We make drives and drive components on our own casting, gear, turning and winding lines, and sell them to builders of conveyors and packing machines. Several customers want a compact right-angle servo gearmotor for short, frequent moves.

1. Volume: 6,000 a year. Works cost aim: 400 euros complete, tooling apart.
2. Motor: 510 W at 4,050 rpm, self-cooled, on our existing inverter (three phases, 325 V, 1.6 A continuous, 8 A peak).
3. Output: at least 11 N m at 300 rpm or more continuously, and 45 N m for starts.
4. Shaft end: 20 mm k6 with a 6 mm key, for hubs 20 mm long. It carries a 2 kN side load at its middle. Bearing life 10,000 hours at full speed.
5. A worn shaft end must be exchangeable without opening the oil space.
6. Play at the output: at most 30 minutes of arc.
7. Mounting: on metal machine frames, with M6 bolts at 60 x 75 mm, on either of two adjoining faces, each 50 mm from the output axis. Attachments at the output face use four M6 on a 70 mm circle and a 55 mm centring bore.
8. Room, without plugs: 370 mm along the motor, 170 mm along the output axis, 130 mm across. Behind the gearbox the motor body, without its cable outlets, passes a gap of 75 mm. Mass at most 7 kg.
9. Feedback: a resolver with one pole pair (7 V, 4 kHz) and a winding temperature sensor, as our inverter reads them. Our cable sets end in M23 plugs with 6 and 12 contacts; each outlet must turn through at least 150 degrees.
10. Surroundings: -20 to +40 C, IP65, oil for life, motor level or upright as ordered.
11. No load is held with the power off. Operators then turn the output by hand to clear jams.

# The design

**What ratio and which gears**

The motor's 510 W at 4,050 rpm is 510 / 424 = 1.2 N m. With 5% lost in the gears, 11 N m needs a ratio of at least 11 / (1.2 x 0.95) = 9.65, and 300 rpm allows at most 13.5. I settle on 11.3.

A worm would do this in one stage. But if it loses 18%, that is 90 W in a sealed box without a fan; two toothed stages lose about 25 W. A single bevel pair also fails: at 11.3 to 1 a 12-tooth pinion wants a wheel of 136 teeth, which at module 1.85 is 250 mm across. So a helical stage of 13 to 43 teeth comes first, at motor speed, and a spiral bevel stage of 12 to 41 turns the corner. The output then gives 1.2 x 11.3 x 0.95 = 12.9 N m at 358 rpm.

At 45 N m the bevel teeth carry 45 / 0.0327 = 1,380 N at their mean radius, over 11 mm of face. The helical pinion then sees 4.2 N m, or 620 N at its 6.7 mm pitch radius. All four gears are 16MnCr5, case-hardened.

Ground or lapped flanks would cut the play, but the limit is 30 minutes and the cost aim is tight. I hob the helical teeth, mill the bevel teeth, harden them, and smooth them in a vibrator. The bevel pair has 0.16 mm of backlash at a 37.9 mm radius, which is 14.5 minutes. The helical pair has 0.14 mm at 22.3 mm, another 6 once divided by the bevel ratio. That makes 21.

**A shaft end that comes out**

A solid output shaft would be simplest, but changing it means opening the gearbox. I make the output a hollow C45 shaft and stand a stub shaft in it. The stub slides in by hand, through a bronze bush at the loaded end, until its collar stops on the bush. A shrink disc on the far side closes the hollow shaft's 24 mm end onto it. The disc is rated at 210 N m against 45. Six screws release it, and the oil stays where it is.

The side load decides the output bearings. Two 6006 sit with their middles 28.5 mm either side of the gearbox's centre, and the load acts at 63 mm. The upper one takes 2,000 x (63.25 + 28.5) / 57 = 3.2 kN. Bigger bearings would need a bigger bore, and the customers' 55 mm centring is that same bore, so the bore stays at 55 mm. A 6006 in it falls short of the life asked for, which point 4 of the check takes up.

**Getting a 76 mm wheel into the box**

The bevel wheel is 76.5 mm across and can't enter through a 55 mm bore. The housing is therefore open toward the motor. The wheel goes in there and the hollow shaft is pressed down through it. A separate cover closes the opening, and its snout carries the bevel pinion shaft in two tapered roller bearings 30202, back to back in one straight bore. That shaft is built and shimmed on the bench, where preload and pinion distance can be measured.

The housing, cover, front and rear shields and rear cap are die cast in A380; 6,000 a year carries the tools, and sand castings would need more machining. The gear chamber's core has to leave toward the motor, so the housing's side walls lean by 9 and 11 degrees and the core draws out along their middle. Joint, foot and output faces get 0.5 mm of stock and are machined, and so are the bearing seats.

Four corner screws can't press a soft gasket evenly over a joint 97 x 90 mm. Both of the cover's joints close metal to metal on anaerobic flange sealant.

**A slim motor**

The 75 mm gap calls for a long, slim motor. The frame is a 62 mm square 6063 extrusion, and the rear shield with its socket pad is 66.5 mm wide. Inside is a stack 54 mm across and 90 mm long. Rated torque asks for 1.2 / 0.0125 = 96 N at the magnets' surface, or 14 kPa over their 71 cm2, which is modest without a fan. The 4.2 N m peak asks for 48 kPa, to be proved on the first motors.

Twelve slots, eight poles and one coil on each tooth keep the coil heads short. Twelve and eight would cog 24 times a turn, so the magnet rings are magnetised with 15 degrees of skew, one full period. The air gap is 0.5 mm outside the magnets' glass fibre bandage.

Four coils of 1.5 ohm in series make a phase, so copper loss at 1.6 A is 3 x 1.6² x 6 = 46 W, cold. It leaves through the frame, the gearbox and the feet, so the stack is shrunk into the frame with 0.1 mm. From 20 to 130 C the aluminium outgrows the steel by about 0.07 mm, and 0.03 mm of grip remains.

The helical pinion's teeth are 16.3 mm across and wouldn't pass the 15 mm front bearing. The pinion is a separate piece, pressed into the rotor shaft after bearing, circlip and oil seal are in place. A ground land centres it and a hardened knurl drives it.

**Bought parts and leads**

Bearings, seals, circlips, keys and shims are standard sizes. The resolver sits behind the rear bearing, with slotted ears for its zero setting. The M23 sockets are swivelling elbows on the rear shield. The leads of the winding and its sensor pass through two grommets. Like those of the resolver and the earth, they end in keyed plugs under the sockets, with a service loop so that a socket can be drawn off. Toothed washers carry the earth through the paint.

**Order of building**

Wheel, hollow shaft and dowels go into the housing, then the finished cover. The output bearings follow, with shims picked for backlash, then circlips and seals. The motor is complete by then. Two dowels guide it before its chamfered pinion teeth meet the wheel, and four M6 screws hold it. Oil is metered for the ordered position: 0.15 litre with the motor level, 0.34 upright. The stub shaft and shrink disc follow, and the cable plugs come last.

**Check against the brief**

1. Cost: not costed; parts and hours must be priced against the 400 euros before release. Die castings, an extruded frame, stamped sheets and unground flanks serve the aim.
2. Motor: 1.2 N m at 4,050 rpm is 510 W. Current and winding temperature are to be tested, with the feet on metal.
3. Output: 12.9 N m at 358 rpm by calculation; to be tested, since holding it continuously rests on the winding's temperature. The 45 N m needs 4.2 N m from the motor, to be tested. That the teeth bear it isn't shown: root and flank stresses of both pairs have to be worked out. The inverter must limit the current, since the motor's full peak would exceed the gearbox's rating.
4. Shaft end: 20 k6 with a 6 mm key and 22 mm of full diameter, met. In strength 2 kN is safe: the stub sees 2,000 x 22.25 / 785 = 57 MPa at the bush's middle, or 75 with the shear from 45 N m. Times 2.5 for notches that is 188, under C45's fatigue limit of about 250. Bearing life is missed. With a 13.8 kN rating, and the tooth forces left out, the upper 6006 lasts (13.8 / 3.22)³ = about 79 million turns, or 3,700 hours at 358 rpm. For 10,000 hours the load must stay near 1.4 kN at full speed, or the speed near 130 rpm at 2 kN. So before release the upper 6006 drawn here must give way to a roller bearing for the same bore, whose dynamic rating for 215 million turns is at least 3.22 x 215^0.3 = 16.1 kN, plus what the tooth forces ask. Which bearing then takes the bevel wheel's thrust, and how the new one is lubricated above the oil, has to be worked out by then, and it will cost more than a 6006. The other bearings' lives are yet to be calculated.
5. Exchange of the shaft end: met, given access to the shrink disc.
6. Play: 21 minutes nominal of the 30 allowed. Tooth runout, shim steps, bearing play and wear must fit into the other 9; they are still to be added up, and the play measured.
7. Mounting: the patterns are met. The output seal leaves only 1.5 mm of cylindrical centring bore, so spigots must be under 2 mm long. The customers must be asked if theirs are; if not, the output boss has to grow.
8. Room: 327.5 mm long of 370, 153 mm of 170 along the output axis over the disc's screw heads, 114 mm of 130 across, motor body 66.5 mm of 75 without its sockets; met. Mass is estimated at 6 kg of 7, to be weighed.
9. Feedback and outlets: the resolver is as asked; whether the inverter reads the KTY83-110 sensor must be confirmed. The outlets turn 265 and 183 degrees, each with the other left in its delivered place; met.
10. IP65 and the temperature range: to be tested. Oil for life: to be tested. Upright, warming from 20 to 90 C squeezes the 0.06 litre of air to 0.045, at over 0.6 bar; plain lip seals bear 0.5, so a vent above the oil has to be added. A unit can't be moved from level to upright without changing its fill.
11. Turning by hand: there is no brake and neither stage locks. The effort is to be tested.

design.py (build123d, millimetres) builds the pieces and their assembly, and ends with product, the parts list, where each made piece names the folder of its shop programs. Its other words: bodies: what moves as one, the first standing still; joins: how the copies of a body hold; joints: a tree, each at 0 in the pose drawn; couples: gears, screws, belts and cables; cables: drawn only; order: each copy with the way it comes from, and how far; show: about six seconds of the product at work; stands: false if it is held, hung or bolted down; mounted: what a wall, door or bench holds; in_place: wound, tied or threaded where it sits; yearly: how many are made in a year; spec: the ratings, loads, sizes and flows of such a product; aside: pushed off its place meanwhile; drives: what moves each axis. Part 1 of 3:

FILE: design.py
"""Right-angle servo gearmotor: a 62 mm eight-pole motor with resolver on a 45 N m helical-bevel gearbox."""
import functools
import math

from build123d import *


# Places are measured from the point where the output axis (z) meets the bevel pinion's axis (y).
AXIS_HEIGHT = 76.5
STOCK, DRAFT, WALL, ROOT = 0.5, 1.5, 3, 0.8      # die castings: machining stock, draft, wall, inside corners
LEAD_IN, KEYWAY_CORNER = 0.5, 0.5
BEARING_FIT, SEAT_FIT, GEAR_FIT, WHEEL_FIT, SHRINK_FIT = 0.01, 0.02, 0.03, 0.04, 0.1      # interferences, on the diameter
PUSH, SLIP = 0.01, 0.03      # play of a push fit (h6) and of a slip fit
TRACK = 0.1      # a seal's track (h11) is this much thinner than the seat beside it, so that the bearing passes without touching
TAPS = {3: (2.5, 0.5), 4: (3.3, 0.7), 6: (5, 1), 10: (9, 1)}      # thread: tap drill, pitch

# Housing
FOOT = 50      # output axis to both foot faces
RAIL, BAND, BAND_RIGHT = 48, 47, 37      # the rails, and the band between them
HALF_WIDTH, BAND_HALF, RIM_EDGE = 45, 22.5, 0.9
PAD_FROM, PAD_TO, PAD_THICK = 19, 41, 6.5
SLOT_PITCH, SLOT_SPAN, SLOT_WIDTH = 60, 75, 7      # foot pattern 60 x 75 for M6 bolts
LEFT_SLANT, RIGHT_SLANT = 9, 11      # both side walls lean toward the motor's side, so that the core draws out
CORE_SLANT = (LEFT_SLANT + RIGHT_SLANT) / 2
POCKET_FLOOR = 27
CHAMBER_HALF, CHAMBER_WALL, CHAMBER_DRAFT = 21.5, 3.5, 1
BACK_WALL, BAND_RIB = 45, 55
RIGHT_RAIL, RIGHT_WALL, RIGHT_KNEE = 47.5, 54, 28
BOSS_D, OUTPUT_FACE = 66, 47
OUTPUT_PCD, OUTPUT_BORE, EAR_WIDTH, EAR_THREAD = 70, 55, 12.5, 12      # output face: 4 x M6 on 70, centring bore 55 H7
EYE_AT, EYE_BORE, EYE_D = (38.5, 59), 24, 31
POST_Y, POST_D, POST_HOLE = 50, 12, 6
FLANGE_Y, JOINT_Y, RECESS = 71, 79, 4
FLANGE_LEFT, FLANGE_RIGHT, FLANGE_CORNER, RIM = -33, 64, 3, 4.5
FLANGE_SCREWS, FLANGE_HOLE = [(x, z) for x in (-26, 58.5) for z in (-38.5, 38.5)], 6.6
FLANGE_BOSS_D, FLANGE_BOSS = 9.5, 5
COVER_SCREWS, COVER_HOLE, COVER_SINK = [(22, -38.5), (22, 38.5)], 4.5, 9.2      # ISO 10642 M4
DOWELS, DOWEL_D, DOWEL_LENGTH, DOWEL_DEPTH = [(0, -39.5), (0, 39.5)], 4, 24, 5      # they guide the motor before its pinion meets the wheel
FILL_Y, FILL_BOSS, FILL_BOSS_D, FILL_THREAD = 14, 5, 17, 10      # oil plug M10 x 1

# Output shaft
OUTPUT_BEARING, OUTPUT_BEARING_Z = (30, 55, 13), 22      # 6006: bore, outside, width
SHIM = 0.5      # the middle size of each shim pack, which is chosen in steps of 0.05
OUTPUT_CLIP = (58, 2, 2.15)      # DIN 472 55: groove diameter, ring, groove width
OUTPUT_CLIP_Z = OUTPUT_BEARING_Z + OUTPUT_BEARING[2] + SHIM
OUTPUT_SEAL_Z, OUTPUT_SEAL_WIDTH = 38, 7
HOLLOW_END, HOLLOW_BORE = 50, 20
HOLLOW_RELIEF, BUSH, STUB_COLLAR = 20.5, (20, 24, 15), (23.5, 1.5)      # the bore between its two seats; ISO 4379 bush; diameter and height
BUSH_Z = HOLLOW_END - STUB_COLLAR[1] - BUSH[2]
COLLAR_D, WHEEL_SEAT, WHEEL_HUB, WHEEL_HUB_D = 36, 32, (-19, -1), 44
WHEEL_KEY, WHEEL_KEY_Z = (6, 16, 3.5), -10.5      # DIN 6885 A: width and height, length, depth in the shaft
WHEEL_PILOT = 5.5      # the seat begins with a slip fit, so that the key is 2 in its keyway before the press bites
DISC_SEAT, DISC_D, DISC_PCD, DISC_SCREWS, DISC_SLIT_ANGLE = 24, 50, 36, 6, -112      # shrink disc 24 x 50
DISC_FLANGE, DISC_FLANGE_D, DISC_RING, DISC_TAPER = (-61.5, -53.5), 48, (-73, -62.5), (26, 28)
STUB_D, STUB_END, STUB_NECK = 20, 76.5, 3      # shaft end 20 k6
STUB_KEY, STUB_KEY_ANGLE = (6, 20, 3.5), 110

# Spiral bevel stage
PRESSURE_ANGLE = 20
BEVEL_MODULE, BEVEL_FACE, SPIRAL, BEVEL_BACKLASH = 1.85, 11, 25, 0.08      # backlash of each gear
BEVEL_FILLET = 0.75      # at the roots, which are full round at the toe
BEVEL_PINION = dict(teeth=12, mate=41, addendum=1.1, dedendum=0.8, shift=0.25, hand=-1, crowning=0.025)      # crowning: off each flank at toe and heel
BEVEL_WHEEL = dict(teeth=41, mate=12, addendum=0.6, dedendum=1.3, shift=-0.25, hand=1, crowning=0)
CONE = BEVEL_MODULE / 2 * math.hypot(BEVEL_PINION["teeth"], BEVEL_WHEEL["teeth"])
PINION_BEARING, PINION_CONE, PINION_CUP = (15, 35, 11.75), 11, 10      # two 30202, back to back; the widths of their rings
PINION_FRONT, PINION_BACK = 43, 77.5      # the outer faces of their cones
PINION_CLIP = (37, 1.5, 1.6)      # DIN 472 35, one behind each cup
PINION_SHIM, PINION_SPACER = (15, 21, SHIM), PINION_BACK - PINION_FRONT - 2 * PINION_CONE - SHIM      # DIN 988
PINION_COLLAR_D, PINION_SHAFT_END = 20, 94

# Helical stage
MOTOR_X = 29      # centre distance
HELICAL_MODULE, PINION_TEETH, WHEEL_TEETH, HELICAL_SHIFT, HELICAL_BACKLASH = 1, 13, 43, 0.4, 0.07
HELIX = math.degrees(math.acos(HELICAL_MODULE * (PINION_TEETH + WHEEL_TEETH) / (2 * MOTOR_X)))
HELICAL_Y, PINION_FACE, WHEEL_FACE, TOOTH_LEAD = 83.5, 11, 10, 0.8      # the tooth ends that meet first are chamfered
HELICAL_SEAT, HELICAL_HUB_D, HELICAL_HUB_LENGTH, HELICAL_RECESS_D = 12, 21, 13.5, 24
HELICAL_KEY = (4, 12, 2.5)      # DIN 6885 A
HELICAL_PILOT = (12.1, 6.5)      # the hub's bore begins wide, so that the key is 1.5 in its keyway before the press bites
HELICAL_CLIP, HELICAL_SHIM = (11.5, 1, 1.1), (HELICAL_SEAT, 18, SHIM)      # DIN 471 12, and a DIN 988 pack between it and the hub
HELICAL_CLIP_Y = PINION_BACK + HELICAL_HUB_LENGTH + SHIM
HELICAL_KEY_Y = (PINION_BACK + HELICAL_CLIP_Y) / 2
SHANK_D, SHANK_LAND, SHANK_LENGTH = 9, 6.5, 26      # the pinion's shank: a ground land centres it in front of the rotor's bearing
KNURL_D, KNURL_LENGTH = 8, 9      # and a hardened straight knurl drives it behind that bearing
RATIO = WHEEL_TEETH / PINION_TEETH * BEVEL_WHEEL["teeth"] / BEVEL_PINION["teeth"]

# Cover and front shield
# Both joints close metal to metal. Anaerobic flange sealant, oil-proof to 150 C and for gaps to 0.25, seals their bare milled faces
COVER_Y, COVER_THICK = JOINT_Y, 7
COVER_PAD, COVER_PAD_AT = (80, 58, 8), 15      # length, width and corner of the thick middle
SNOUT_Y, SNOUT_D = 43.5, 43.5
OIL_HOLES, OIL_HOLE_D = [(x, z) for x in (-18, 44) for z in (-22, 22)], 6
SHIELD_Y, SHIELD_THICK = COVER_Y + COVER_THICK, 12
SHIELD_EAR, SHIELD_STEP = 5, (-17, 31)      # the shield's two left corners are this thin, beyond this x and z
SHIELD_FLOOR = SHIELD_THICK - WALL

# Motor
MOTOR_TORQUE, MOTOR_RPM, EFFICIENCY, GEARBOX_TORQUE = 1.2, 4050, 0.95, 45      # ratings in N m; the efficiency is that of both stages
SQUARE, FLUTE = 62, 21.5      # the corner flutes of the frame begin this far from its middle
FRAME_Y, FRAME_LENGTH, FRAME_PANEL = 106, 125, (33, 0.6)      # width and depth of the shallow panel along each side
REAR_Y, REAR_LENGTH = FRAME_Y + FRAME_LENGTH, 31
GASKET = 0.5      # under the cap
CAP_Y, CAP_HEIGHT, CAP_EAR, THIN_WALL = REAR_Y + REAR_LENGTH + GASKET, 15, 4, 2.5
TIES, TIE_HOLE, TIE_LENGTH = [(x, y) for x in (-18.5, 18.5) for y in (-24, 24)], 3.4, 137
TIE_SEAL, TIE_SEAT, TIE_THREAD = (3.1, 7.5, 1), 8, 8      # the tie holes pass outside the O-rings, so a steel ring with a rubber lip seals each head
CAP_SCREWS, CAP_HOLE, CAP_THREAD = [(x, y) for x in (-26, 26) for y in (-26, 26)], 4.5, 10
STATOR_D, FRAME_BORE, STATOR_BORE = 54, 53, 26.4
SPIGOT, SPIGOT_BORE, O_RING, O_GROOVE = 5, 48, (51, 1.5), (51.6, 1.4, 3.5)      # groove: root diameter, from, to
STACK_Y, SHEET, SHEETS = 123, 0.5, 180
INTERLOCKS, INTERLOCK_R, INTERLOCK = 4, 24.2, (1.5, 0.25)      # half-sheared pegs, which the die presses into the pits of the sheet before
STACK = SHEET * SHEETS
SLOTS, TOOTH, YOKE, SLOT_MOUTH, TOOTH_TIP = 12, 3.6, 3.2, 2, (0.9, 1.8)
LINER, FORMER_PLATE, FORMER_HEIGHT, FORMER_WALL = 0.25, 2.5, 7.5, 1.2
WEDGE, SEPARATOR_END = (14.7, 15.3), 6      # a slot wedge's two faces, from the axis; how far a phase separator stands out of the stack
COIL_TURNS, COIL_WIRE, COIL_OHMS = 60, 0.425, 1.5
COIL_RADII, COIL_BUILD, WIRE_END = (15.6, 22.6), (1.7, 3.4), 0.7
BOARD_D, BOARD_BORE, BOARD_THICK, BOARD_HOLE = 51, 28, 1.6, 1
BOARD_Y = STACK_Y + STACK + FORMER_HEIGHT
COIL_PAD_R, COIL_PAD_ANGLE, FIRST_COIL = 21.8, 7.5, 240      # a coil's two wire ends, and where coil 1 stands
PHASE_PAD_R, PHASE_PAD_ANGLES = 18.3, (228, 239, 217)      # U, V and W
SENSOR, SENSOR_R, SENSOR_COIL = (2.6, 7, 2), 17.2, 10      # its sizes in its sleeves, and where it lies on which coil's head
SENSOR_LEAD = (12.5, 192)      # its leads rise through the board's bore here, 5.5 from the nearest copper
POLES, CORE_D, MAGNET, MAGNET_ROWS, BANDAGE = 8, 20, 2.5, 3, 0.2
BOND_LINE = 0.1      # under the magnet rings, which don't grow with the warm shaft
POLE_SKEW = 360 / math.lcm(SLOTS, POLES)      # over the stack: one period of the cogging, which it cancels
ROTOR_Y, ROTOR_END = HELICAL_Y + PINION_FACE, 261
MOTOR_SEAL, SEAL_SHOULDER = (15, 25, 5), 23      # the rotor's circlip passes this shoulder while it is spread
FRONT_BEARING, FRONT_BEARING_Y, FRONT_HUB = (15, 32, 9), 101.5, (38, 114)      # 6002; the hub's diameter and end
ROTOR_CLIP, SHIELD_CLIP = (14.3, 1, 1.1), (33.7, 1.2, 1.3)      # DIN 471 15 and DIN 472 32
SHIELD_CLIP_Y, FRONT_SHIM_BORE = FRONT_BEARING_Y + FRONT_BEARING[2] + SHIM, 22      # DIN 988
REAR_BEARING, WAVE_GAP, WAVE_WASHERS, WAVE_STRIP = (10, 26, 8), 2, 2, 0.3      # 6000, and the nested washers that preload it
REAR_WEB, REAR_HUB_D, REAR_HUB, REAR_HUB_BORE = 4, 34, 14.5, 18
RESOLVER_D, RESOLVER_BORE, RESOLVER_LENGTH, RESOLVER_PILOT, RESOLVER_SCREW_R = 37, 22, 16, (28, 1.5), 22.5      # size 15
RESOLVER_Y, RESOLVER_EAR, ROTOR_WASHER = REAR_Y + REAR_HUB, 2, (4.3, 14, 3)
FLANGE_WASHER, CAP_WASHER = (6.4, 10, 0.7), (4.3, 8, 0.5)      # their teeth bite through the paint, and so earth the gearbox and the cap
EARTH_AT, EARTH_POST, LUG, LOCK_WASHER = (-22.5, 0), 9, 0.8, 0.4
WINDOW_R, WINDOW_ANGLES, WINDOW_D = 20.8, (223, 137), 5.5      # for the winding's leads
SOCKET_FACE, SOCKET_ALONG, SOCKET_ACROSS, SOCKET_HOLE = 35.5, 15, 17.5, 11.5
LEAD_PLUG, PIN_R = (5, 4), 4      # the plug of the inner leads: its length in the socket and behind it; its circle of contacts
SOCKET_FLANGE, SOCKET_PITCH = (25, 3.5), 19.8      # M23 flange socket: 25 square, 4 x M3 on 19.8
SOCKET_D, SOCKET_NECK, SOCKET_HEIGHT, SOCKET_REACH, SOCKET_THREAD = 23, 11, 28, 21, 9      # coupling thread M23 x 1
ELBOW_D, SWING = 25, 49      # both sockets are turned this far from straight down toward the gearbox
PLUG_D, POWER_PLUG, CABLE_CLAMP, FEEDBACK_PLUG, CABLE_SLEEVE, POWER_CABLE, FEEDBACK_CABLE = 25, 70, 10, 54, 7, 9, 7.5

# Spacers: bore, outside, length
INNER_SPACER = (PINION_BEARING[0] + 0.2, PINION_COLLAR_D, PINION_SPACER)
OUTPUT_SPACER = (OUTPUT_BEARING[0] + 0.2, COLLAR_D + 2, OUTPUT_BEARING_Z + WHEEL_HUB[0])
RESOLVER_SPACER = (REAR_BEARING[0] + 0.2, 14, REAR_HUB - REAR_BEARING[2])


def polar(radius, angle):
    return radius * math.cos(math.radians(angle)), radius * math.sin(math.radians(angle))


def tan(angle):
    return math.tan(math.radians(angle))


def level(z, down=False):
    return Plane((0, 0, z), (1, 0, 0), (0, 0, -1 if down else 1))


def across(y):
    """A plane square to the motor, looking along it."""
    return Plane((0, y, 0), (1, 0, 0), (0, 1, 0))


def outline(corners):
    """A face through corners (x, y) or (x, y, corner radius)."""
    with BuildSketch() as sketch:
        Polygon(*[corner[:2] for corner in corners], align=None)
        for x, y, radius in (corner for corner in corners if len(corner) > 2):
            fillet(sketch.vertices().sort_by_distance((x, y, 0))[0], radius)
    face = sketch.face()
    return face if face.normal_at().Z > 0 else -face


def section(corners):
    """Half a section through the z axis, from corners (radius, z)."""
    return Plane.XZ * outline(corners)


def disc(diameter, at=(0, 0)):
    with BuildSketch() as sketch:
        with Locations(at):
            Circle(diameter / 2)
    return sketch.face()


def sharp_corners(sketch):
    """The vertices of a sketch at which two edges meet at an angle."""
    ends = [(edge @ k, edge % k) for edge in sketch.edges() for k in (0, 1)]
    ways = lambda vertex: [way for point, way in ends if (point - vertex.center()).length < 1e-5]
    return [vertex for vertex in sketch.vertices() if abs(ways(vertex)[0].dot(ways(vertex)[1])) < 0.999]


def drafted(face, depth, taper=DRAFT, corner=ROOT):
    """A drafted body with a rounded tip, along a face's normal: a boss, or the steel that cores a pocket."""
    with BuildPart() as body:
        extrude(face, depth)
        along = Axis(face.center(), face.normal_at())
        draft(body.faces().sort_by(along)[1:-1], Plane(face), taper)
        if corner:
            fillet(body.faces().sort_by(along)[-1].edges(), corner)
    return body.part


def tapped(size, thread, drilled):
    """A blind tapped hole from z = 0 down: the thread, the tap drill and its point."""
    core = TAPS[size][0] / 2
    with BuildPart() as hole:
        revolve(section([(0, 0), (size / 2, 0), (size / 2, -thread), (core, -thread), (core, -drilled), (0, -drilled - core * tan(20))]), Axis.Z)
    return hole.part


def reamed(size, depth):
    """A blind reamed hole from z = 0 down, with its lead-in and the drill's run-out."""
    r, core = size / 2, size / 2 - 0.1
    with BuildPart() as hole:
        revolve(section([(0, 0), (r + 0.3, 0), (r, -0.3), (r, -depth), (core, -depth), (core, -depth - 0.6), (0, -depth - 0.6 - core * tan(20))]), Axis.Z)
    return hole.part


def ring_profile(bore, outside, length, edge=0.3):
    """A plain ring on z = 0 with broken edges."""
    r, big = bore / 2, outside / 2
    return [(r + edge, 0), (big - edge, 0), (big, edge), (big, length - edge), (big - edge, length), (r + edge, length), (r, length - edge), (r, edge)]


def turned(profile):
    with BuildPart() as piece:
        revolve(section(profile), Axis.Z)
    return piece.part


def clip_groove(clip, face, way=1):
    """From where to where a circlip's groove runs. The ring lies on a face, and beyond it (way) on the flank that takes its load."""
    flank = face + way * clip[1]
    return sorted((flank, flank - way * clip[2]))


def key_outline(key, tight=SEAT_FIT):
    """A keyway, or with no interference its key."""
    with BuildSketch() as sketch:
        SlotOverall(key[1], key[0] - tight, rotation=90)
    return sketch.face()


def keyway_floor(key, shaft, middle):
    """The floor of a keyway on the +x side of a shaft along z."""
    return Plane((shaft / 2 - key[2], 0, middle), (0, 1, 0), (1, 0, 0))


def hub_keyway_top(key, shaft):
    return shaft / 2 - key[2] + key[0] + 0.3


def hub_keyway(key, shaft):
    top = hub_keyway_top(key, shaft)
    with BuildSketch() as sketch:
        with Locations((top / 2, 0)):
            RectangleRounded(top, key[0], KEYWAY_CORNER)
    return sketch.face()


def corner_edges(body, z):
    """The inside corners at which walls stand on, or hang from, a level face at z."""
    level_edges = [edge for edge in body.edges() if all(abs((edge @ k).Z - z) < 1e-6 for k in (0, 0.5, 1))]
    return [edge for edge in level_edges if edge.is_interior]


# Gearbox castings

def flange_outline():
    return outline([(x, z, FLANGE_CORNER) for x, z in ((FLANGE_LEFT, -HALF_WIDTH), (FLANGE_RIGHT, -HALF_WIDTH), (FLANGE_RIGHT, HALF_WIDTH), (FLANGE_LEFT, HALF_WIDTH))])


def shield_steps(wall=0):
    """The front shield's two thin corners; with a wall."""
    x, z, left, top = SHIELD_STEP[0] + wall, SHIELD_STEP[1] - wall, FLANGE_LEFT - 2, HALF_WIDTH + 2
    return [outline([(x, side * z, 5 + wall), (x, side * top), (left, side * top), (left, side * z)]) for side in (1, -1)]


def flange_opening(*solid):
    """What the rims of housing, cover and front shield leave free"""
    with BuildSketch() as sketch:
        with Locations(((FLANGE_LEFT + FLANGE_RIGHT) / 2, 0)):
            Rectangle(FLANGE_RIGHT - FLANGE_LEFT - 2 * RIM, 2 * (HALF_WIDTH - RIM))
        for places, radius in ((FLANGE_SCREWS, FLANGE_HOLE / 2 + 3.2), (COVER_SCREWS, COVER_SINK / 2 + 2.4), (DOWELS, DOWEL_D / 2 + 3.5)):
            with Locations(*places):
                Circle(radius, mode=Mode.SUBTRACT)
        for face in solid:
            add(face, mode=Mode.SUBTRACT)
        fillet(sharp_corners(sketch), 3)
    return sketch.face()


def left_wall(y):
    return FLANGE_LEFT - (FLANGE_Y - y) * tan(LEFT_SLANT)


def right_wall(y):
    return BAND_RIGHT + (y + BAND) * tan(RIGHT_SLANT)


def rail_plan():
    """The outline of the rails, with the foot pads and their stock."""
    face, run, back = FOOT + STOCK, 1.2, BACK_WALL + WALL + 1
    pad = lambda a, b: [(a - run, -RAIL, 1), (a, -face), (b, -face), (b + run, -RAIL, 1)]
    front = pad(-PAD_TO, -PAD_FROM) + pad(PAD_FROM, PAD_TO)
    left = [(y, x, *radius) for x, y, *radius in front[-2::-1]]
    return outline([(-RAIL, -RAIL, 4.5), *front, (RIGHT_RAIL, -RAIL, 2), (RIGHT_RAIL, 0, 20), (RIGHT_WALL, RIGHT_KNEE, 20), (RIGHT_WALL, JOINT_Y - 1),
                    (FLANGE_LEFT + WALL, JOINT_Y - 1), (FLANGE_LEFT + WALL, FLANGE_Y + 1), (FLANGE_LEFT, FLANGE_Y), (left_wall(back), back), *left])


def band_plan(wall=0, back=FLANGE_Y):
    """The outline of the band between the rails; with a wall, that of the gear chamber in it."""
    knee = FLANGE_Y - (BAND + FLANGE_LEFT) / tan(LEFT_SLANT)
    return outline([(wall - BAND, wall - BAND, 5), (right_wall(wall - BAND) - wall, wall - BAND, 4), (right_wall(back) - wall, back),
                    (left_wall(back) + wall, back), (wall - BAND, knee, 100)])


def boss_plan():
    with BuildSketch() as sketch:
        Circle(BOSS_D / 2)
        SlotCenterToCenter(OUTPUT_PCD, EAR_WIDTH)
        SlotCenterToCenter(OUTPUT_PCD, EAR_WIDTH, rotation=90)
        fillet(sharp_corners(sketch), 2)
    return sketch.face()


def pocket_plans():
    """The pockets round the output boss, between rails, ears, ribs and the eye for a torque arm."""
    inner, thick, right = RAIL - WALL, FOOT - PAD_THICK, RIGHT_RAIL - WALL
    pad = lambda a, b: [(a + 1.5, -inner), (a + 3, -thick), (b - 3, -thick), (b - 1.5, -inner)]
    front = pad(-PAD_TO, -PAD_FROM) + pad(PAD_FROM, PAD_TO)
    left = [(y, x) for x, y in front[-2::-1]]
    room = outline([(-inner, -inner), *front, (right, -inner), (right, 0), (RIGHT_WALL - WALL, RIGHT_KNEE), (RIGHT_WALL - WALL, EYE_AT[1]),
                    (EYE_AT[0], FLANGE_Y), (FLANGE_LEFT + WALL, FLANGE_Y), (left_wall(BACK_WALL) + WALL, BACK_WALL + WALL), (0, BACK_WALL + WALL),
                    (0, BACK_WALL), (left_wall(BACK_WALL) + 1, BACK_WALL), *left])
    with BuildSketch() as sketch:
        add(room)
        add(boss_plan(), mode=Mode.SUBTRACT)
        Rectangle(4 * FOOT, WALL, mode=Mode.SUBTRACT)
        Rectangle(WALL, 4 * FOOT, mode=Mode.SUBTRACT)
        with Locations(EYE_AT):
            Circle(EYE_D / 2, mode=Mode.SUBTRACT)
        with Locations((0, POST_Y)):
            Circle(POST_D / 2, mode=Mode.SUBTRACT)
        fillet(sharp_corners(sketch), 1.4)
    return sketch.faces()


def foot_slot():
    """A slot that opens outward, with draft, standing in the front pads' face."""
    half, middle = SLOT_WIDTH / 2, SLOT_SPAN / 2
    flare = half + (OUTPUT_FACE - middle) * tan(2)
    with BuildSketch(Plane.XZ.offset(FOOT + 1)) as sketch:
        with BuildLine():
            sides = Polyline((-half, middle), (-flare, OUTPUT_FACE), (flare, OUTPUT_FACE), (half, middle))
            TangentArc(sides @ 1, sides @ 0, tangent=sides % 1)
        make_face()
    return sketch.sketch


def fill_seat():
    """The face of the oil filler's boss, which stands square to the core"""
    return Plane((right_wall(FILL_Y), FILL_Y, 0), (0, 0, 1), (*polar(1, -CORE_SLANT), 0)).offset(FILL_BOSS)


def flange_lead(at, diameter, depth):
    """A cored lead in the joint face. It slants with the core, and lies within the hole that is drilled later"""
    way = Vector(*polar(1, -90 - CORE_SLANT), 0)
    return drafted(Plane(Vector(at[0], JOINT_Y - depth / 2, at[1]) - way * (depth / 2 + 1), z_dir=way) * disc(diameter), depth + 1, 3, 0)


def flange_bosses():
    """The two upper bosses in front of the flange. The left one stands on its pocket's floor, the right one on the wall beside it."""
    (left, z), (right, _) = FLANGE_SCREWS[1::2]
    r, floor, wall = FLANGE_BOSS_D / 2, POCKET_FLOOR - 0.5, RIGHT_WALL - 1
    with BuildPart() as bosses:
        with BuildSketch(Plane.XZ.offset(-FLANGE_Y - 1)):
            with Locations((left, z), (right, z)):
                Circle(r)
            add(outline([(FLANGE_LEFT + 1, floor), (left + r + 0.5, floor), (left + r, z), (FLANGE_LEFT + 1, z + 2.5)]))
            add(outline([(wall, z - r - 0.25), (right, z - r), (right, z + r), (wall, z + r + 0.25)]))
        extrude(amount=FLANGE_BOSS + 2)
        split(bisect_by=Plane((0, FLANGE_Y - FLANGE_BOSS, z), z_dir=(0, 1, -tan(2))), keep=Keep.TOP)
    return bosses.part


def gear_chamber():
    """The room for the bevel gears, open toward the motor"""
    with BuildPart() as room:
        extrude(band_plan(CHAMBER_WALL, JOINT_Y + 2), POCKET_FLOOR, both=True)
        for side in (1, -1):
            split(bisect_by=Plane((0, CHAMBER_WALL - BAND, side * CHAMBER_HALF), z_dir=(0, -tan(CHAMBER_DRAFT), side)), keep=Keep.BOTTOM)
        fillet([edge for edge in room.edges() if edge.center().Y < JOINT_Y and abs(edge.center().Z) > 1], 2.5)
    return room.part


@functools.cache
def cast_housing():
    """The housing as it leaves the die. Its upper and lower halves are alike."""
    depth, top = HALF_WIDTH - POCKET_FLOOR, level(HALF_WIDTH)
    with BuildPart() as rails:
        extrude(level(BAND_HALF - 1) * rail_plan(), HALF_WIDTH - BAND_HALF + 1)
        fillet(rails.faces().sort_by(Axis.Z)[-1].edges(), RIM_EDGE)
        for z, size in ((BAND_HALF - 0.5, 64), (BAND_HALF + 1, 150), (HALF_WIDTH + 1, 150)):      # draft under the rails
            with BuildSketch(level(z)):
                Rectangle(size, size + 24)
        loft(ruled=True, mode=Mode.INTERSECT)
    with BuildPart() as band:
        extrude(band_plan(), HALF_WIDTH)
        split(bisect_by=Plane((RIGHT_WALL, 0, POCKET_FLOOR + STOCK), z_dir=(tan(2), 0, 1)), keep=Keep.BOTTOM)
        rib = left_wall(BAND_RIB)
        extrude(outline([(rib + 1, BAND_RIB - 0.5), (rib + 1, BAND_RIB + 3), (rib - 1, BAND_RIB + 2, 0.5), (rib - 1, BAND_RIB, 0.5)]), BAND_HALF - 1)
    with BuildPart() as blend:      # the band runs into the rails
        loft([level(BAND_HALF - 1.5) * band_plan(), level(BAND_HALF + 1) * band_plan(-1.5)], ruled=True)
        extrude(rail_plan(), HALF_WIDTH, mode=Mode.INTERSECT)
    with BuildPart() as flange:
        extrude(across(FLANGE_Y) * flange_outline(), JOINT_Y + STOCK - FLANGE_Y)
        extrude(outline([(FLANGE_LEFT - 1, FLANGE_Y), (RIGHT_WALL, FLANGE_Y), (FLANGE_RIGHT + 1, FLANGE_Y + STOCK), (FLANGE_RIGHT + 1, JOINT_Y + 1),
                         (FLANGE_LEFT - 1, JOINT_Y + 1)]), HALF_WIDTH, mode=Mode.INTERSECT)
        extrude(outline([(0, FLANGE_Y), (right_wall(FLANGE_Y), FLANGE_Y), (right_wall(FLANGE_Y), JOINT_Y), (0, JOINT_Y)]), POCKET_FLOOR)
    with BuildPart() as housing:
        add([band.part, rails.part, blend.part, flange.part])
        for plan in pocket_plans():
            add(drafted(-(top * plan), depth), mode=Mode.SUBTRACT)
        add(drafted(-(top * disc(EYE_BORE, EYE_AT)), depth), mode=Mode.SUBTRACT)
        add(drafted(-(top * disc(POST_HOLE, (0, POST_Y))), depth, 2), mode=Mode.SUBTRACT)
        fillet([wire.edge() for wire in housing.faces().sort_by(Axis.Z)[-1].inner_wires() if len(wire.edges()) == 1], ROOT)
        add(flange_bosses())
        extrude(top * boss_plan(), OUTPUT_FACE + STOCK - HALF_WIDTH, taper=DRAFT)
        for turn in (0, -90):
            for along in (-SLOT_PITCH / 2, SLOT_PITCH / 2):
                extrude(Rot(0, 0, turn) * Pos(along, 0) * foot_slot(), -(PAD_THICK + 2.5), mode=Mode.SUBTRACT)
        mouth = level(OUTPUT_FACE + STOCK)
        add(drafted(-(mouth * disc(OUTPUT_BORE - STOCK)), OUTPUT_FACE - CHAMBER_HALF + 2, 1, 0), mode=Mode.SUBTRACT)
        for angle in range(0, 360, 90):      # cored leads for the ears' threads
            add(drafted(-(mouth * disc(4.8, polar(OUTPUT_PCD / 2, angle))), EAR_THREAD + 7, 2, 0), mode=Mode.SUBTRACT)
        mirror(about=Plane.XY)
        add(drafted(fill_seat().offset(-FILL_BOSS - 1) * disc(FILL_BOSS_D + 0.5), FILL_BOSS + 1 + STOCK, 3, 0))
        add(drafted(-(fill_seat().offset(STOCK) * disc(FILL_THREAD - 1.5)), FILL_BOSS + CHAMBER_WALL + 2, 3, 0), mode=Mode.SUBTRACT)
        add(gear_chamber(), mode=Mode.SUBTRACT)
        add(drafted(-(across(JOINT_Y + STOCK) * flange_opening()), RECESS + STOCK, CORE_SLANT + 3), mode=Mode.SUBTRACT)
        add([flange_lead(at, 3.6, 5.5) for at in FLANGE_SCREWS] + [flange_lead(at, 3, 4.5) for at in DOWELS], mode=Mode.SUBTRACT)
    return housing.part


def make_housing():
    bore, tight, groove, (low, high) = OUTPUT_BORE / 2, (OUTPUT_BORE - BEARING_FIT) / 2, OUTPUT_CLIP[0] / 2, clip_groove(OUTPUT_CLIP, OUTPUT_CLIP_Z)
    seat = [(0, CHAMBER_HALF - 2), (tight, CHAMBER_HALF - 2), (tight, low), (groove, low), (groove, high), (bore, high), (bore, OUTPUT_FACE - LEAD_IN),
            (bore + LEAD_IN, OUTPUT_FACE), (0, OUTPUT_FACE)]
    with BuildPart() as housing:
        add(cast_housing())
        with Locations((-FOOT, -FOOT, -OUTPUT_FACE)):      # foot pads, output faces and the joint face are milled
            Box(3 * FOOT, FOOT + JOINT_Y, 2 * OUTPUT_FACE, align=Align.MIN, mode=Mode.INTERSECT)
        for side in (Rot(0, 0, 0), Rot(180, 0, 0)):
            revolve(side * section(seat), Axis.Z, mode=Mode.SUBTRACT)
            with Locations(side * Pos(0, 0, OUTPUT_FACE)), PolarLocations(OUTPUT_PCD / 2, 4):
                add(tapped(6, EAR_THREAD, EAR_THREAD + 4), mode=Mode.SUBTRACT)
        with Locations(across(JOINT_Y)):
            with Locations(*FLANGE_SCREWS):
                Hole(3, JOINT_Y - FLANGE_Y + FLANGE_BOSS + 1)
            with Locations(*COVER_SCREWS):
                Hole(2, JOINT_Y - FLANGE_Y + 1)
            with Locations(*DOWELS):
                add(reamed(DOWEL_D - SEAT_FIT, DOWEL_DEPTH), mode=Mode.SUBTRACT)
        with Locations(fill_seat().offset(STOCK)):
            CounterBoreHole(FILL_THREAD / 2, FILL_BOSS_D / 2 + 1, STOCK, 12)
    return housing.part


def cover_pad():
    with BuildSketch() as sketch:
        with Locations((COVER_PAD_AT, 0)):
            RectangleRounded(*COVER_PAD)
    return sketch.face()


@functools.cache
def cast_cover():
    """The cover as cast, z = 0 at its front joint face. Its snout carries the bevel pinion shaft"""
    back, tip = COVER_THICK + STOCK, SNOUT_Y - COVER_Y
    cored = PINION_BEARING[1] / 2 - STOCK / 2
    with BuildPart() as cover:
        add(drafted(-(level(back) * flange_outline()), back + STOCK, 1, 0))
        add(drafted(-(level(0) * cover_pad()), WALL, 3))
        add(drafted(level(0, down=True) * disc(SNOUT_D), -tip, 1))
        for y in (-11, 11):
            reach = COVER_PAD_AT + COVER_PAD[0] / 2 - 2
            with BuildSketch(level(-1, down=True)):
                with Locations(((15 + reach) / 2, y)):
                    Rectangle(reach - 15, 4)
            with BuildSketch(level(tip + 8, down=True)):
                with Locations((16, y)):
                    Rectangle(2, 2.5)
            loft()
        fillet(corner_edges(cover, -WALL), ROOT)
        add(drafted(-(level(back) * flange_opening()), back - WALL, 5), mode=Mode.SUBTRACT)
        revolve(section([(0, WALL), (cored, WALL), (cored - (WALL - tip) * tan(1), tip), (0, tip)]), Axis.Z, mode=Mode.SUBTRACT)
        for at in OIL_HOLES:
            add(drafted(-(level(WALL) * disc(OIL_HOLE_D, at)), 2 * WALL, 4, 0), mode=Mode.SUBTRACT)
    return cover.part


def cover_face():
    """What is milled off the cover's front: all outside its thick middle."""
    with BuildSketch() as sketch:
        Rectangle(200, 200)
        with Locations((COVER_PAD_AT, 0)):
            RectangleRounded(COVER_PAD[0] + 1, COVER_PAD[1] + 1, COVER_PAD[2] + 0.5, mode=Mode.SUBTRACT)
    return sketch.face()


def cover_grooves():
    """The grooves of the two circlips between the bearings' cups."""
    return [clip_groove(PINION_CLIP, face + way * PINION_BEARING[2] - COVER_Y, way) for face, way in ((PINION_FRONT, 1), (PINION_BACK, -1))]


def make_cover():
    """One bore, cut in one pass, takes both cups (N7)."""
    bore, tip = (PINION_BEARING[1] - SEAT_FIT) / 2, SNOUT_Y - COVER_Y
    with BuildPart() as cover:
        add(cast_cover())
        split(bisect_by=level(COVER_THICK), keep=Keep.BOTTOM)
        extrude(cover_face(), -1, mode=Mode.SUBTRACT)
        revolve(section([(0, tip), (bore + LEAD_IN, tip), (bore, tip + LEAD_IN), (bore, WALL - LEAD_IN), (bore + LEAD_IN, WALL), (0, WALL)]), Axis.Z, mode=Mode.SUBTRACT)
        for low, high in cover_grooves():
            extrude(level(low) * disc(PINION_CLIP[0]), high - low, mode=Mode.SUBTRACT)
        with Locations(level(COVER_THICK)), Locations(*COVER_SCREWS):
            CounterSinkHole(COVER_HOLE / 2, COVER_SINK / 2, COVER_THICK + 1, 90)
        with Locations(*FLANGE_SCREWS):
            Hole(FLANGE_HOLE / 2)
        with Locations(*DOWELS):
            Hole((DOWEL_D + SLIP) / 2)
    return cover.part


# Motor castings and frame

def fluted_corners(half=SQUARE / 2, flute=FLUTE):
    """The corners of the motor's section: a square with a flute in each corner."""
    quarter = [(half, flute - 0.5, 1.5), (flute, flute, 4), (flute - 0.5, half, 1.5)]
    return [(x * c - y * s, x * s + y * c, r) for c, s in ((1, 0), (0, 1), (-1, 0), (0, -1)) for x, y, r in quarter]


def spigot_profile():
    """The turned spigot of a shield, from the joint face (z = 0) to its end, with the O-ring's groove."""
    r, (root, start, end) = (STATOR_D - SLIP) / 2, O_GROOVE
    return [(r, 0), (r, start), (root / 2, start), (root / 2, end), (r, end), (r, SPIGOT - LEAD_IN), (r - LEAD_IN, SPIGOT)]


def neck_core():
    """The hollow in the front shield's neck, round the hub and past the tie screws' bosses"""
    top, inner, flute, boss = FRAME_Y - SHIELD_Y - WALL, SQUARE / 2 - WALL, FLUTE - WALL, TIES[-1][0] - 2.8
    half = [(inner, flute, 2), (boss, flute, 4), (boss, inner, 2), (-boss, inner, 2), (-boss, flute, 4), (-inner, flute, 2)]
    with BuildPart() as core:
        add(drafted(level(SHIELD_FLOOR) * outline(half + [(-x, -y, r) for x, y, r in half]), top - SHIELD_FLOOR, 3))
        revolve(section([(0, SHIELD_FLOOR), (MOTOR_SEAL[1] / 2 + WALL, SHIELD_FLOOR), (FRONT_HUB[0] / 2 + 1, top), (0, top)]), Axis.Z, mode=Mode.SUBTRACT)
        fillet(core.faces().sort_by(Axis.Z)[-1].inner_wires()[0].edges(), ROOT)
    return core.part


@functools.cache
def cast_front_shield():
    """The front shield as cast, about the motor's axis, z = 0 at its joint face."""
    joint, hub = FRAME_Y - SHIELD_Y, FRONT_HUB[1] - SHIELD_Y
    seat, shift = FRONT_BEARING_Y - SHIELD_Y + STOCK, Pos(-MOTOR_X, 0)
    big, seal, small, spigot = FRONT_BEARING[1] / 2 - STOCK / 2, MOTOR_SEAL[1] / 2 - STOCK / 2, SEAL_SHOULDER / 2 - STOCK, joint + SPIGOT
    shoulder = SHIELD_FLOOR + MOTOR_SEAL[2] - STOCK
    with BuildPart() as shield:
        add(drafted(level(-STOCK) * shift * flange_outline(), SHIELD_THICK + STOCK, 1))
        for step in shield_steps():
            add(drafted(-(level(SHIELD_THICK) * shift * step), SHIELD_THICK - SHIELD_EAR, 3), mode=Mode.SUBTRACT)
        add(drafted(level(SHIELD_THICK - 1) * outline(fluted_corners()), joint + STOCK - SHIELD_THICK + 1, 1, 0))
        fillet(corner_edges(shield, SHIELD_THICK), ROOT)
        add(drafted(level(joint) * disc(STATOR_D + 2 * STOCK), SPIGOT + STOCK, DRAFT, 0))
        add(drafted(level(joint) * disc(FRONT_HUB[0]), hub + STOCK - joint, DRAFT, 0))
        revolve(section([(FRONT_HUB[0] / 2, joint, 1), (SPIGOT_BORE / 2 - 0.3, joint, 1), (SPIGOT_BORE / 2, spigot + STOCK),
                         (SPIGOT_BORE / 2, hub + 1), (FRONT_HUB[0] / 2 - 0.3, hub + 1)]), Axis.Z, mode=Mode.SUBTRACT)
        add(neck_core(), mode=Mode.SUBTRACT)
        add(drafted(level(-STOCK) * shift * flange_opening(*shield_steps(WALL)), SHIELD_FLOOR + STOCK, 3), mode=Mode.SUBTRACT)
        revolve(section([(0, SHIELD_FLOOR), (seal, SHIELD_FLOOR), (seal - 0.3, shoulder, ROOT), (small - 0.2, shoulder), (small, seat), (big - 0.35, seat, ROOT),
                         (big, hub + STOCK), (0, hub + STOCK)]), Axis.Z, mode=Mode.SUBTRACT)
        for x, y in FLANGE_SCREWS:
            add(drafted(level(-STOCK) * disc(FLANGE_HOLE - 0.4, (x - MOTOR_X, y)), SHIELD_THICK + STOCK, 2, 0), mode=Mode.SUBTRACT)
        for places, diameter, corner in ((DOWELS, DOWEL_D - 0.5, 0), (COVER_SCREWS, COVER_SINK - 1, ROOT)):      # leads, and pockets that keep the wall even
            for x, y in places:
                add(drafted(level(-STOCK) * disc(diameter, (x - MOTOR_X, y)), SHIELD_FLOOR + STOCK, 3, corner), mode=Mode.SUBTRACT)
    return shield.part


def front_shield_bore():
    """The bearing's seat, and the shoulder between it and the seal, from the hub's end inward"""
    hub, seat = FRONT_HUB[1] - SHIELD_Y, FRONT_BEARING_Y - SHIELD_Y
    bore, shoulder = FRONT_BEARING[1] / 2, SEAL_SHOULDER / 2
    return [(bore + LEAD_IN, hub), (bore, hub - LEAD_IN), (bore, seat), (shoulder, seat), (shoulder, SHIELD_FLOOR + 3)]


def make_front_shield():
    joint, hub = FRAME_Y - SHIELD_Y, FRONT_HUB[1] - SHIELD_Y
    clip = clip_groove(SHIELD_CLIP, SHIELD_CLIP_Y - SHIELD_Y)[0]
    inner = (FRONT_HUB[0] + SPIGOT_BORE) / 4
    with BuildPart() as shield:
        add(cast_front_shield())
        split(bisect_by=Plane.XY, keep=Keep.TOP)
        revolve(section([(SQUARE, joint), *[(r, joint + z) for r, z in spigot_profile()], (inner, joint + SPIGOT), (inner, hub), (0, hub), (0, hub + 2), (SQUARE, hub + 2)]),
                Axis.Z, mode=Mode.SUBTRACT)
        revolve(section([(0, hub), *front_shield_bore(), (0, SHIELD_FLOOR + 3)]), Axis.Z, mode=Mode.SUBTRACT)
        extrude(level(clip) * disc(SHIELD_CLIP[0]), SHIELD_CLIP[2], mode=Mode.SUBTRACT)
        with Locations(level(SHIELD_FLOOR, down=True)):
            CounterSinkHole(MOTOR_SEAL[1] / 2, MOTOR_SEAL[1] / 2 + LEAD_IN, MOTOR_SEAL[2], 90)
        with Locations(level(joint)), Locations(*TIES):
            add(tapped(3, TIE_THREAD, TIE_THREAD + 1), mode=Mode.SUBTRACT)
        with Locations(level(0, down=True)), Locations((-MOTOR_X, 0)):
            with Locations(*FLANGE_SCREWS):
                Hole(FLANGE_HOLE / 2, SHIELD_THICK + 1)
            with Locations(*DOWELS):
                CounterSinkHole((DOWEL_D + SLIP) / 2, (DOWEL_D + SLIP) / 2 + 0.3, SHIELD_THICK + 1, 90)
    return shield.part


def frame_bore():
    """The stator's seat with its shoulder, and the front shield's seat, from the rear end"""
    r, shoulder, front = STATOR_D / 2, STACK_Y - FRAME_Y, SPIGOT + 1
    return [(r + 0.4, FRAME_LENGTH), (r, FRAME_LENGTH - 1), (r, shoulder), (FRAME_BORE / 2, shoulder), (FRAME_BORE / 2, front), (r, front), (r, 1), (r + 0.4, 0)]


def frame_outline():
    half, (width, depth) = SQUARE / 2, FRAME_PANEL
    with BuildSketch() as sketch:
        add(outline(fluted_corners()))
        with PolarLocations(0, 4):
            add(outline([(half - depth, depth - width / 2), (half + depth, -depth - width / 2), (half + depth, depth + width / 2), (half - depth, width / 2 - depth)]), mode=Mode.SUBTRACT)
    return sketch.face()


def make_frame():
    with BuildPart() as frame:
        with BuildSketch():
            add(frame_outline())
            with Locations(*TIES):
                Circle(TIE_HOLE / 2, mode=Mode.SUBTRACT)
        extrude(amount=FRAME_LENGTH)
        revolve(section([(0, FRAME_LENGTH), *frame_bore(), (0, 0)]), Axis.Z, mode=Mode.SUBTRACT)
    return frame.part


def rear_outline(socket_side=SQUARE / 2):
    half = SQUARE / 2
    return outline([(-socket_side, -half, 2), (half, -half, 3), (half, half, 3), (-socket_side, half, 2)])


def rear_opening(wall=THIN_WALL):
    """The room for the wiring, between the corner bosses"""
    with BuildSketch() as sketch:
        Rectangle(SQUARE - 2 * wall, SQUARE - 2 * wall)
        with Locations(*CAP_SCREWS):
            Circle(CAP_HOLE / 2 + wall - 0.7, mode=Mode.SUBTRACT)
        fillet(sharp_corners(sketch), 2)
    return sketch.face()


@functools.cache
def cast_rear_shield():
    """The rear shield as cast, z = 0 at its joint face with the frame. The sockets' pad is on the -x side."""
    back, hub = REAR_LENGTH + STOCK, REAR_HUB + STOCK
    seat, big = REAR_BEARING[2] + WAVE_GAP - STOCK, REAR_BEARING[1] / 2 - STOCK / 2
    with BuildPart() as shield:
        add(drafted(-(level(back) * rear_outline(SOCKET_FACE + 0.8)), back + STOCK, 1, 0))
        add(drafted(-(level(back) * rear_opening()), back - REAR_WEB), mode=Mode.SUBTRACT)
        add(drafted(level(0, down=True) * disc(STATOR_D + 2 * STOCK), SPIGOT + STOCK, DRAFT, 0))
        add(drafted(level(-SPIGOT - STOCK) * disc(SPIGOT_BORE + 0.5), SPIGOT, 3), mode=Mode.SUBTRACT)
        with BuildSketch(level(1)) as stand:      # the bearing's hub, and the ribs that carry the resolver
            Circle(REAR_HUB_D / 2 + 0.4)
            Rectangle(7.5, SQUARE - 3)
            fillet([v for v in stand.vertices() if abs(v.X) < 4 and abs(v.Y) < REAR_HUB_D / 2 + 1], 2)
        extrude(amount=hub - 1, taper=DRAFT)
        with BuildSketch(level(1)):      # the earth screw's post
            with Locations(EARTH_AT):
                Rectangle(14, 6.5)
        extrude(amount=EARTH_POST - 1, taper=2)
        revolve(section([(0, -STOCK), (big, -STOCK), (big - 0.3, seat, ROOT), (REAR_HUB_BORE / 2 - 0.3, seat), (REAR_HUB_BORE / 2 - STOCK, hub), (0, hub)]), Axis.Z, mode=Mode.SUBTRACT)
        for at in CAP_SCREWS:      # two pins that meet core each corner
            add(drafted(level(-STOCK) * disc(CAP_HOLE, at), REAR_LENGTH - CAP_THREAD - 2 + STOCK, DRAFT, 0), mode=Mode.SUBTRACT)
            add(drafted(-(level(back) * disc(3.2, at)), CAP_THREAD + 2 + STOCK, DRAFT, 0), mode=Mode.SUBTRACT)
        for angle in WINDOW_ANGLES:
            add(drafted(level(-2) * disc(WINDOW_D + 0.4, polar(WINDOW_R, angle)), REAR_WEB + 2, 3, 0), mode=Mode.SUBTRACT)
    return shield.part


def rear_shield_bore():
    """The seat of the floating bearing and its spring, from the web's face inward"""
    bore, seat = REAR_BEARING[1] / 2 + 0.01, REAR_BEARING[2] + WAVE_GAP
    return [(bore + LEAD_IN, -STOCK), (bore, 0), (bore, seat), (REAR_HUB_BORE / 2, seat), (REAR_HUB_BORE / 2, REAR_HUB + 1)]


def socket_seat(side):
    """Where a socket sits on the rear shield: side 1 is the upper one, for power."""
    return Plane((-SOCKET_FACE, -side * SOCKET_ACROSS, SOCKET_ALONG), (0, 1, 0), (-1, 0, 0))

def make_rear_shield():
    with BuildPart() as shield:
        add(cast_rear_shield())
        split(bisect_by=level(REAR_LENGTH), keep=Keep.BOTTOM)
        split(bisect_by=Plane.YZ.offset(-SOCKET_FACE), keep=Keep.TOP)
        revolve(section([(SQUARE, 0), *[(r, -z) for r, z in spigot_profile()], (0, -SPIGOT), (0, -SPIGOT - 2), (SQUARE, -SPIGOT - 2)]), Axis.Z, mode=Mode.SUBTRACT)
        revolve(section([(0, -STOCK), *rear_shield_bore(), (0, REAR_HUB + 1)]), Axis.Z, mode=Mode.SUBTRACT)
        extrude(level(REAR_HUB) * disc(2 * RESOLVER_SCREW_R + 8), 1, mode=Mode.SUBTRACT)
        extrude(level(REAR_HUB, down=True) * disc(RESOLVER_PILOT[0] + SLIP), RESOLVER_PILOT[1] + 0.3, mode=Mode.SUBTRACT)
        with Locations(level(REAR_LENGTH)):
            with Locations(*TIES):
                CounterBoreHole(TIE_HOLE / 2, TIE_SEAT / 2, REAR_LENGTH - REAR_WEB, REAR_LENGTH + 1)
            with Locations(*CAP_SCREWS):
                CounterBoreHole(TAPS[4][0] / 2, 2, CAP_THREAD, CAP_THREAD + 3)
        with Locations((0, RESOLVER_SCREW_R, REAR_HUB), (0, -RESOLVER_SCREW_R, REAR_HUB), (*EARTH_AT, EARTH_POST)):
            add(tapped(3, 6.5, 7.5), mode=Mode.SUBTRACT)
        for side in (1, -1):
            with Locations(socket_seat(side)):
                Hole(SOCKET_HOLE / 2, SOCKET_FACE - SQUARE / 2 + 6)
                with GridLocations(SOCKET_PITCH, SOCKET_PITCH, 2, 2):
                    add(tapped(3, 5.3, 6.1), mode=Mode.SUBTRACT)
    return shield.part


@functools.cache
def cast_rear_cap():
    """The cap as cast, z = 0 at its joint face: a hood, with four low ears for the screws."""
    with BuildPart() as cap:
        add(drafted(level(-STOCK) * rear_outline(), CAP_EAR + STOCK, DRAFT))
        add(drafted(level(-STOCK) * outline(fluted_corners(SQUARE / 2 - 0.4)), CAP_HEIGHT + STOCK, DRAFT, 1))
        add(drafted(level(-STOCK) * outline(fluted_corners(SQUARE / 2 - WALL, FLUTE - 2)), CAP_HEIGHT + STOCK - THIN_WALL, 3, 0.6), mode=Mode.SUBTRACT)
        for at in CAP_SCREWS:
            add(drafted(level(-STOCK) * disc(CAP_HOLE + 0.4, at), CAP_EAR + STOCK, 3, 0), mode=Mode.SUBTRACT)
    return cap.part


def make_rear_cap():
    with BuildPart() as cap:
        add(cast_rear_cap())
        split(bisect_by=Plane.XY, keep=Keep.TOP)
    return cap.part


def cap_gasket_outline():
    with BuildSketch() as sketch:
        add(rear_outline())
        add(outline(fluted_corners(SQUARE / 2 - 3.2, FLUTE - 2)), mode=Mode.SUBTRACT)
        with Locations(*CAP_SCREWS):
            Circle(2.1, mode=Mode.SUBTRACT)
    return sketch.face()


def make_cap_gasket():
    with BuildPart() as gasket:
        extrude(cap_gasket_outline(), GASKET)
    return gasket.part


# Gears and shafts

def helical_tip(teeth, shift):
    return HELICAL_MODULE * (teeth / math.cos(math.radians(HELIX)) / 2 + 1 + shift)


def helical_teeth(teeth, shift, hand, width):
    """A toothed cylinder on z = 0, with involute flanks; there a tooth points along +x."""
    slant = math.cos(math.radians(HELIX))
    pitch, tip = HELICAL_MODULE * teeth / slant / 2, helical_tip(teeth, shift)
    pressure = math.atan(tan(PRESSURE_ANGLE) / slant)
    base, root = pitch * math.cos(pressure), tip - 2.25 * HELICAL_MODULE
    involute = lambda angle: math.tan(angle) - angle
    at_pitch = (math.pi / 2 + 2 * shift * tan(PRESSURE_ANGLE)) / teeth - HELICAL_BACKLASH / (2 * pitch)
    half = lambda r: math.degrees(at_pitch + involute(pressure) - involute(math.acos(min(base / r, 1))))
    radii = [root + (tip - root) * k / 5 for k in range(6)]
    with BuildSketch() as sketch:
        with BuildLine():
            for middle in (360 * k / teeth for k in range(teeth)):
                rising = Spline([polar(r, middle - half(r)) for r in radii])
                falling = Spline([polar(r, middle + half(r)) for r in radii[::-1]])
                RadiusArc(rising @ 1, falling @ 0, -tip)
                RadiusArc(falling @ 1, polar(root, middle + 360 / teeth - half(root)), -root)
        make_face()
    return Solid.extrude_linear_with_rotation(sketch.face(), (0, 0, 0), (0, 0, width), hand * math.degrees(width * tan(HELIX) / pitch))


def tooth_lead(tip, z, way):
    """What the chamfer takes off the teeth at the end face z, which looks along way."""
    return section([(tip - TOOTH_LEAD - 1, z + way), (tip + 1, z + way), (tip + 1, z - way * (TOOTH_LEAD + 1))])


def helical_pinion_profile():
    """The knurl is drawn plain, at the size of its flanks; its crests stand 0.1 higher and cut their own seat."""
    tip, land, knurl = helical_tip(PINION_TEETH, HELICAL_SHIFT), (SHANK_D + SEAT_FIT) / 2, (KNURL_D + WHEEL_FIT) / 2
    step, end = PINION_FACE + SHANK_LAND, PINION_FACE + SHANK_LENGTH
    return [(0, 0), (tip, 0), (tip, PINION_FACE), (land - 0.3, PINION_FACE), (land - 0.3, PINION_FACE + 1.5), (land, PINION_FACE + 1.5),
            (land, step - LEAD_IN), (knurl, step), (knurl, end - 1), (knurl - 0.5, end), (0, end)]


def make_helical_pinion():
    with BuildPart() as pinion:
        add(helical_teeth(PINION_TEETH, HELICAL_SHIFT, 1, PINION_FACE))
        revolve(tooth_lead(helical_tip(PINION_TEETH, HELICAL_SHIFT), 0, -1), Axis.Z, mode=Mode.SUBTRACT)
        revolve(section([(r, z) for r, z in helical_pinion_profile() if z >= PINION_FACE and r < SHANK_D / 2 + 1] + [(0, PINION_FACE)]), Axis.Z)
    return pinion.part


def helical_wheel_profile():
    """z = 0 at the front of the teeth; the hub reaches forward to the bearing."""
    tip, bore, pilot, hub = helical_tip(WHEEL_TEETH, -HELICAL_SHIFT), HELICAL_SEAT / 2, HELICAL_PILOT[0] / 2, HELICAL_HUB_D / 2
    front = PINION_BACK - HELICAL_Y
    step, back = front + HELICAL_PILOT[1], front + HELICAL_HUB_LENGTH
    return [(pilot + LEAD_IN, front), (hub - 0.3, front), (hub, front + 0.3), (hub, 0, 0.5), (tip, 0), (tip, WHEEL_FACE), (HELICAL_RECESS_D / 2, WHEEL_FACE),
            (HELICAL_RECESS_D / 2, back, 0.5), (bore, back), (bore, step + 0.2), (pilot, step), (pilot, front + LEAD_IN)]


def make_helical_wheel():
    rim = HELICAL_RECESS_D / 2 + 2
    with BuildPart() as wheel:
        add(helical_teeth(WHEEL_TEETH, -HELICAL_SHIFT, -1, WHEEL_FACE))
        revolve(tooth_lead(helical_tip(WHEEL_TEETH, -HELICAL_SHIFT), WHEEL_FACE, 1), Axis.Z, mode=Mode.SUBTRACT)
        Hole(rim - 1)
        revolve(section([(min(r, rim), *rest) for r, *rest in helical_wheel_profile()]), Axis.Z)
        extrude(hub_keyway(HELICAL_KEY, HELICAL_SEAT), HELICAL_HUB_LENGTH, both=True, mode=Mode.SUBTRACT)
    return wheel.part


def bevel_cones(gear):
    """Root, pitch and tip cone angles, in radians. The apex is the origin and the gear lies below it."""
    pitch = math.atan2(gear["teeth"], gear["mate"])
    return pitch - math.atan(gear["dedendum"] * BEVEL_MODULE / CONE), pitch, pitch + math.atan(gear["addendum"] * BEVEL_MODULE / CONE)


def bevel_flank(gear, cone, distance, side):
    """A point of the tooth gap on the +y side: a spherical involute on a spiral. Side 0 is the gap's middle, 1 and -1 are its flanks."""
    pitch = bevel_cones(gear)[1]
    base = math.asin(math.sin(pitch) * math.cos(math.radians(PRESSURE_ANGLE)))
    involute = lambda a: math.acos(math.cos(a) / math.cos(base)) / math.sin(base) - math.acos(math.tan(base) / math.tan(a)) if a > base else 0.6 * (a - base)
    half = (math.pi / 2 - 2 * gear["shift"] * tan(PRESSURE_ANGLE) + BEVEL_BACKLASH / BEVEL_MODULE) / gear["teeth"] + involute(cone) - involute(pitch)
    half += gear["crowning"] * (2 * (CONE - distance) / BEVEL_FACE - 1) ** 2 / (distance * math.sin(pitch))
    turn = math.pi / 2 + side * half + gear["hand"] * tan(SPIRAL) * math.log(distance / (CONE - BEVEL_FACE / 2)) / math.sin(pitch)
    return Vector(math.sin(cone) * math.cos(turn), math.sin(cone) * math.sin(turn), -math.cos(cone)) * distance


def bevel_gap(gear):
    """One tooth gap with its root fillets, lofted through five flat sections from toe to heel."""
    root, pitch, tip = bevel_cones(gear)
    sections = []
    for distance in (CONE - BEVEL_FACE - 1 + (BEVEL_FACE + 2) * k / 4 for k in range(5)):
        normal = bevel_flank(gear, pitch, distance, 0) / distance

        def flat(cone, side):
            point = bevel_flank(gear, cone, distance, side)
            point = bevel_flank(gear, cone, distance ** 2 / point.dot(normal), side)
            return point * distance / point.dot(normal)

        corners = flat(root, 1), flat(root, -1)
        foot = root + min(BEVEL_FILLET * tan(45 - PRESSURE_ANGLE / 2) / math.cos(math.radians(SPIRAL)), 0.44 * (corners[1] - corners[0]).length) / distance      # where fillet and flank meet
        left, right = ([flat(foot + (tip - foot) * k / 6.7, side) for k in range(8)] for side in (1, -1))
        over = [point + (left[-1] + right[-1] - left[0] - right[0]) * 0.1 for point in (left[-1], right[-1])]
        flanks = [Edge.make_spline(points, parameters=list(range(8))) for points in (left, right[::-1])]
        along = (corners[1] - corners[0]).normalized() * (left[0] - corners[0]).length
        floor = corners[0] + along, corners[1] - along
        sections.append(Wire([flanks[0], *Wire.make_polygon([left[-1], *over, right[-1]], close=False).edges(), flanks[1], Edge.make_tangent_arc(floor[1], along, right[0]),
                              Edge.make_line(*floor), Edge.make_tangent_arc(floor[0], -along, left[0])]))
    return Solid.make_loft(sections)


def bevel_corner(gear, cone, distance):
    """Radius and height at which a cone meets the toe or heel face of the blank."""
    slant = distance / math.cos(cone - bevel_cones(gear)[1])
    return slant * math.sin(cone), -slant * math.cos(cone)


def bevel_wheel_profile():
    (root, _, tip), (low, high) = bevel_cones(BEVEL_WHEEL), WHEEL_HUB
    bore, hub = WHEEL_SEAT / 2, WHEEL_HUB_D / 2
    toe, heel = bevel_corner(BEVEL_WHEEL, root - 0.03, CONE - BEVEL_FACE), bevel_corner(BEVEL_WHEEL, root - 0.06, CONE)
    return [(bore + LEAD_IN, low), (heel[0] - 2, low), (heel[0], low + 2), heel, bevel_corner(BEVEL_WHEEL, tip, CONE), bevel_corner(BEVEL_WHEEL, tip, CONE - BEVEL_FACE),
            toe, (hub, toe[1], 1), (hub, high - 0.5), (hub - 0.5, high), (bore + LEAD_IN, high), (bore, high - LEAD_IN), (bore, low + LEAD_IN)]


def make_bevel_wheel():
    with BuildPart() as wheel:
        revolve(section(bevel_wheel_profile()), Axis.Z)
        with PolarLocations(0, BEVEL_WHEEL["teeth"]):
            add(bevel_gap(BEVEL_WHEEL), mode=Mode.SUBTRACT)
        extrude(hub_keyway(WHEEL_KEY, WHEEL_SEAT), WHEEL_HUB[0], mode=Mode.SUBTRACT)
    return wheel.part


def bevel_pinion_profile():
    """From the toe to the shaft's end; z is minus the distance from the cones' apex."""
    root, pitch, tip = bevel_cones(BEVEL_PINION)
    toe, heel = bevel_corner(BEVEL_PINION, pitch, CONE - BEVEL_FACE)[1], bevel_corner(BEVEL_PINION, root - 0.02, CONE)
    journal, seat, collar = (PINION_BEARING[0] + BEARING_FIT) / 2, (HELICAL_SEAT + GEAR_FIT) / 2, PINION_COLLAR_D / 2
    front, step, (low, high) = SHIM - PINION_FRONT, 0.5 - PINION_BACK, clip_groove(HELICAL_CLIP, -HELICAL_CLIP_Y, -1)
    return [(0, toe), (-toe * math.tan(tip), toe), bevel_corner(BEVEL_PINION, tip, CONE), heel, (heel[0], front + 2), (collar, front + 2),
            (collar, front), (journal - 0.3, front), (journal - 0.3, front - 1.5), (journal, front - 1.5), (journal, step + LEAD_IN), (journal - LEAD_IN, step),
            (seat, step), (seat, high), (HELICAL_CLIP[0] / 2, high), (HELICAL_CLIP[0] / 2, low), (seat, low),
            (seat, LEAD_IN - PINION_SHAFT_END), (seat - LEAD_IN, -PINION_SHAFT_END), (0, -PINION_SHAFT_END)]


def make_bevel_pinion_shaft():
    with BuildPart() as shaft:
        revolve(section(bevel_pinion_profile()), Axis.Z)
        with PolarLocations(0, BEVEL_PINION["teeth"], 180 / BEVEL_PINION["teeth"]):
            add(bevel_gap(BEVEL_PINION), mode=Mode.SUBTRACT)
        extrude(keyway_floor(HELICAL_KEY, HELICAL_SEAT, -HELICAL_KEY_Y) * key_outline(HELICAL_KEY), HELICAL_KEY[0], mode=Mode.SUBTRACT)
    return shaft.part


def make_inner_spacer():
    return turned(ring_profile(*INNER_SPACER))


def make_output_spacer():
    return turned(ring_profile(*OUTPUT_SPACER))


def make_resolver_spacer():
    return turned(ring_profile(*RESOLVER_SPACER))
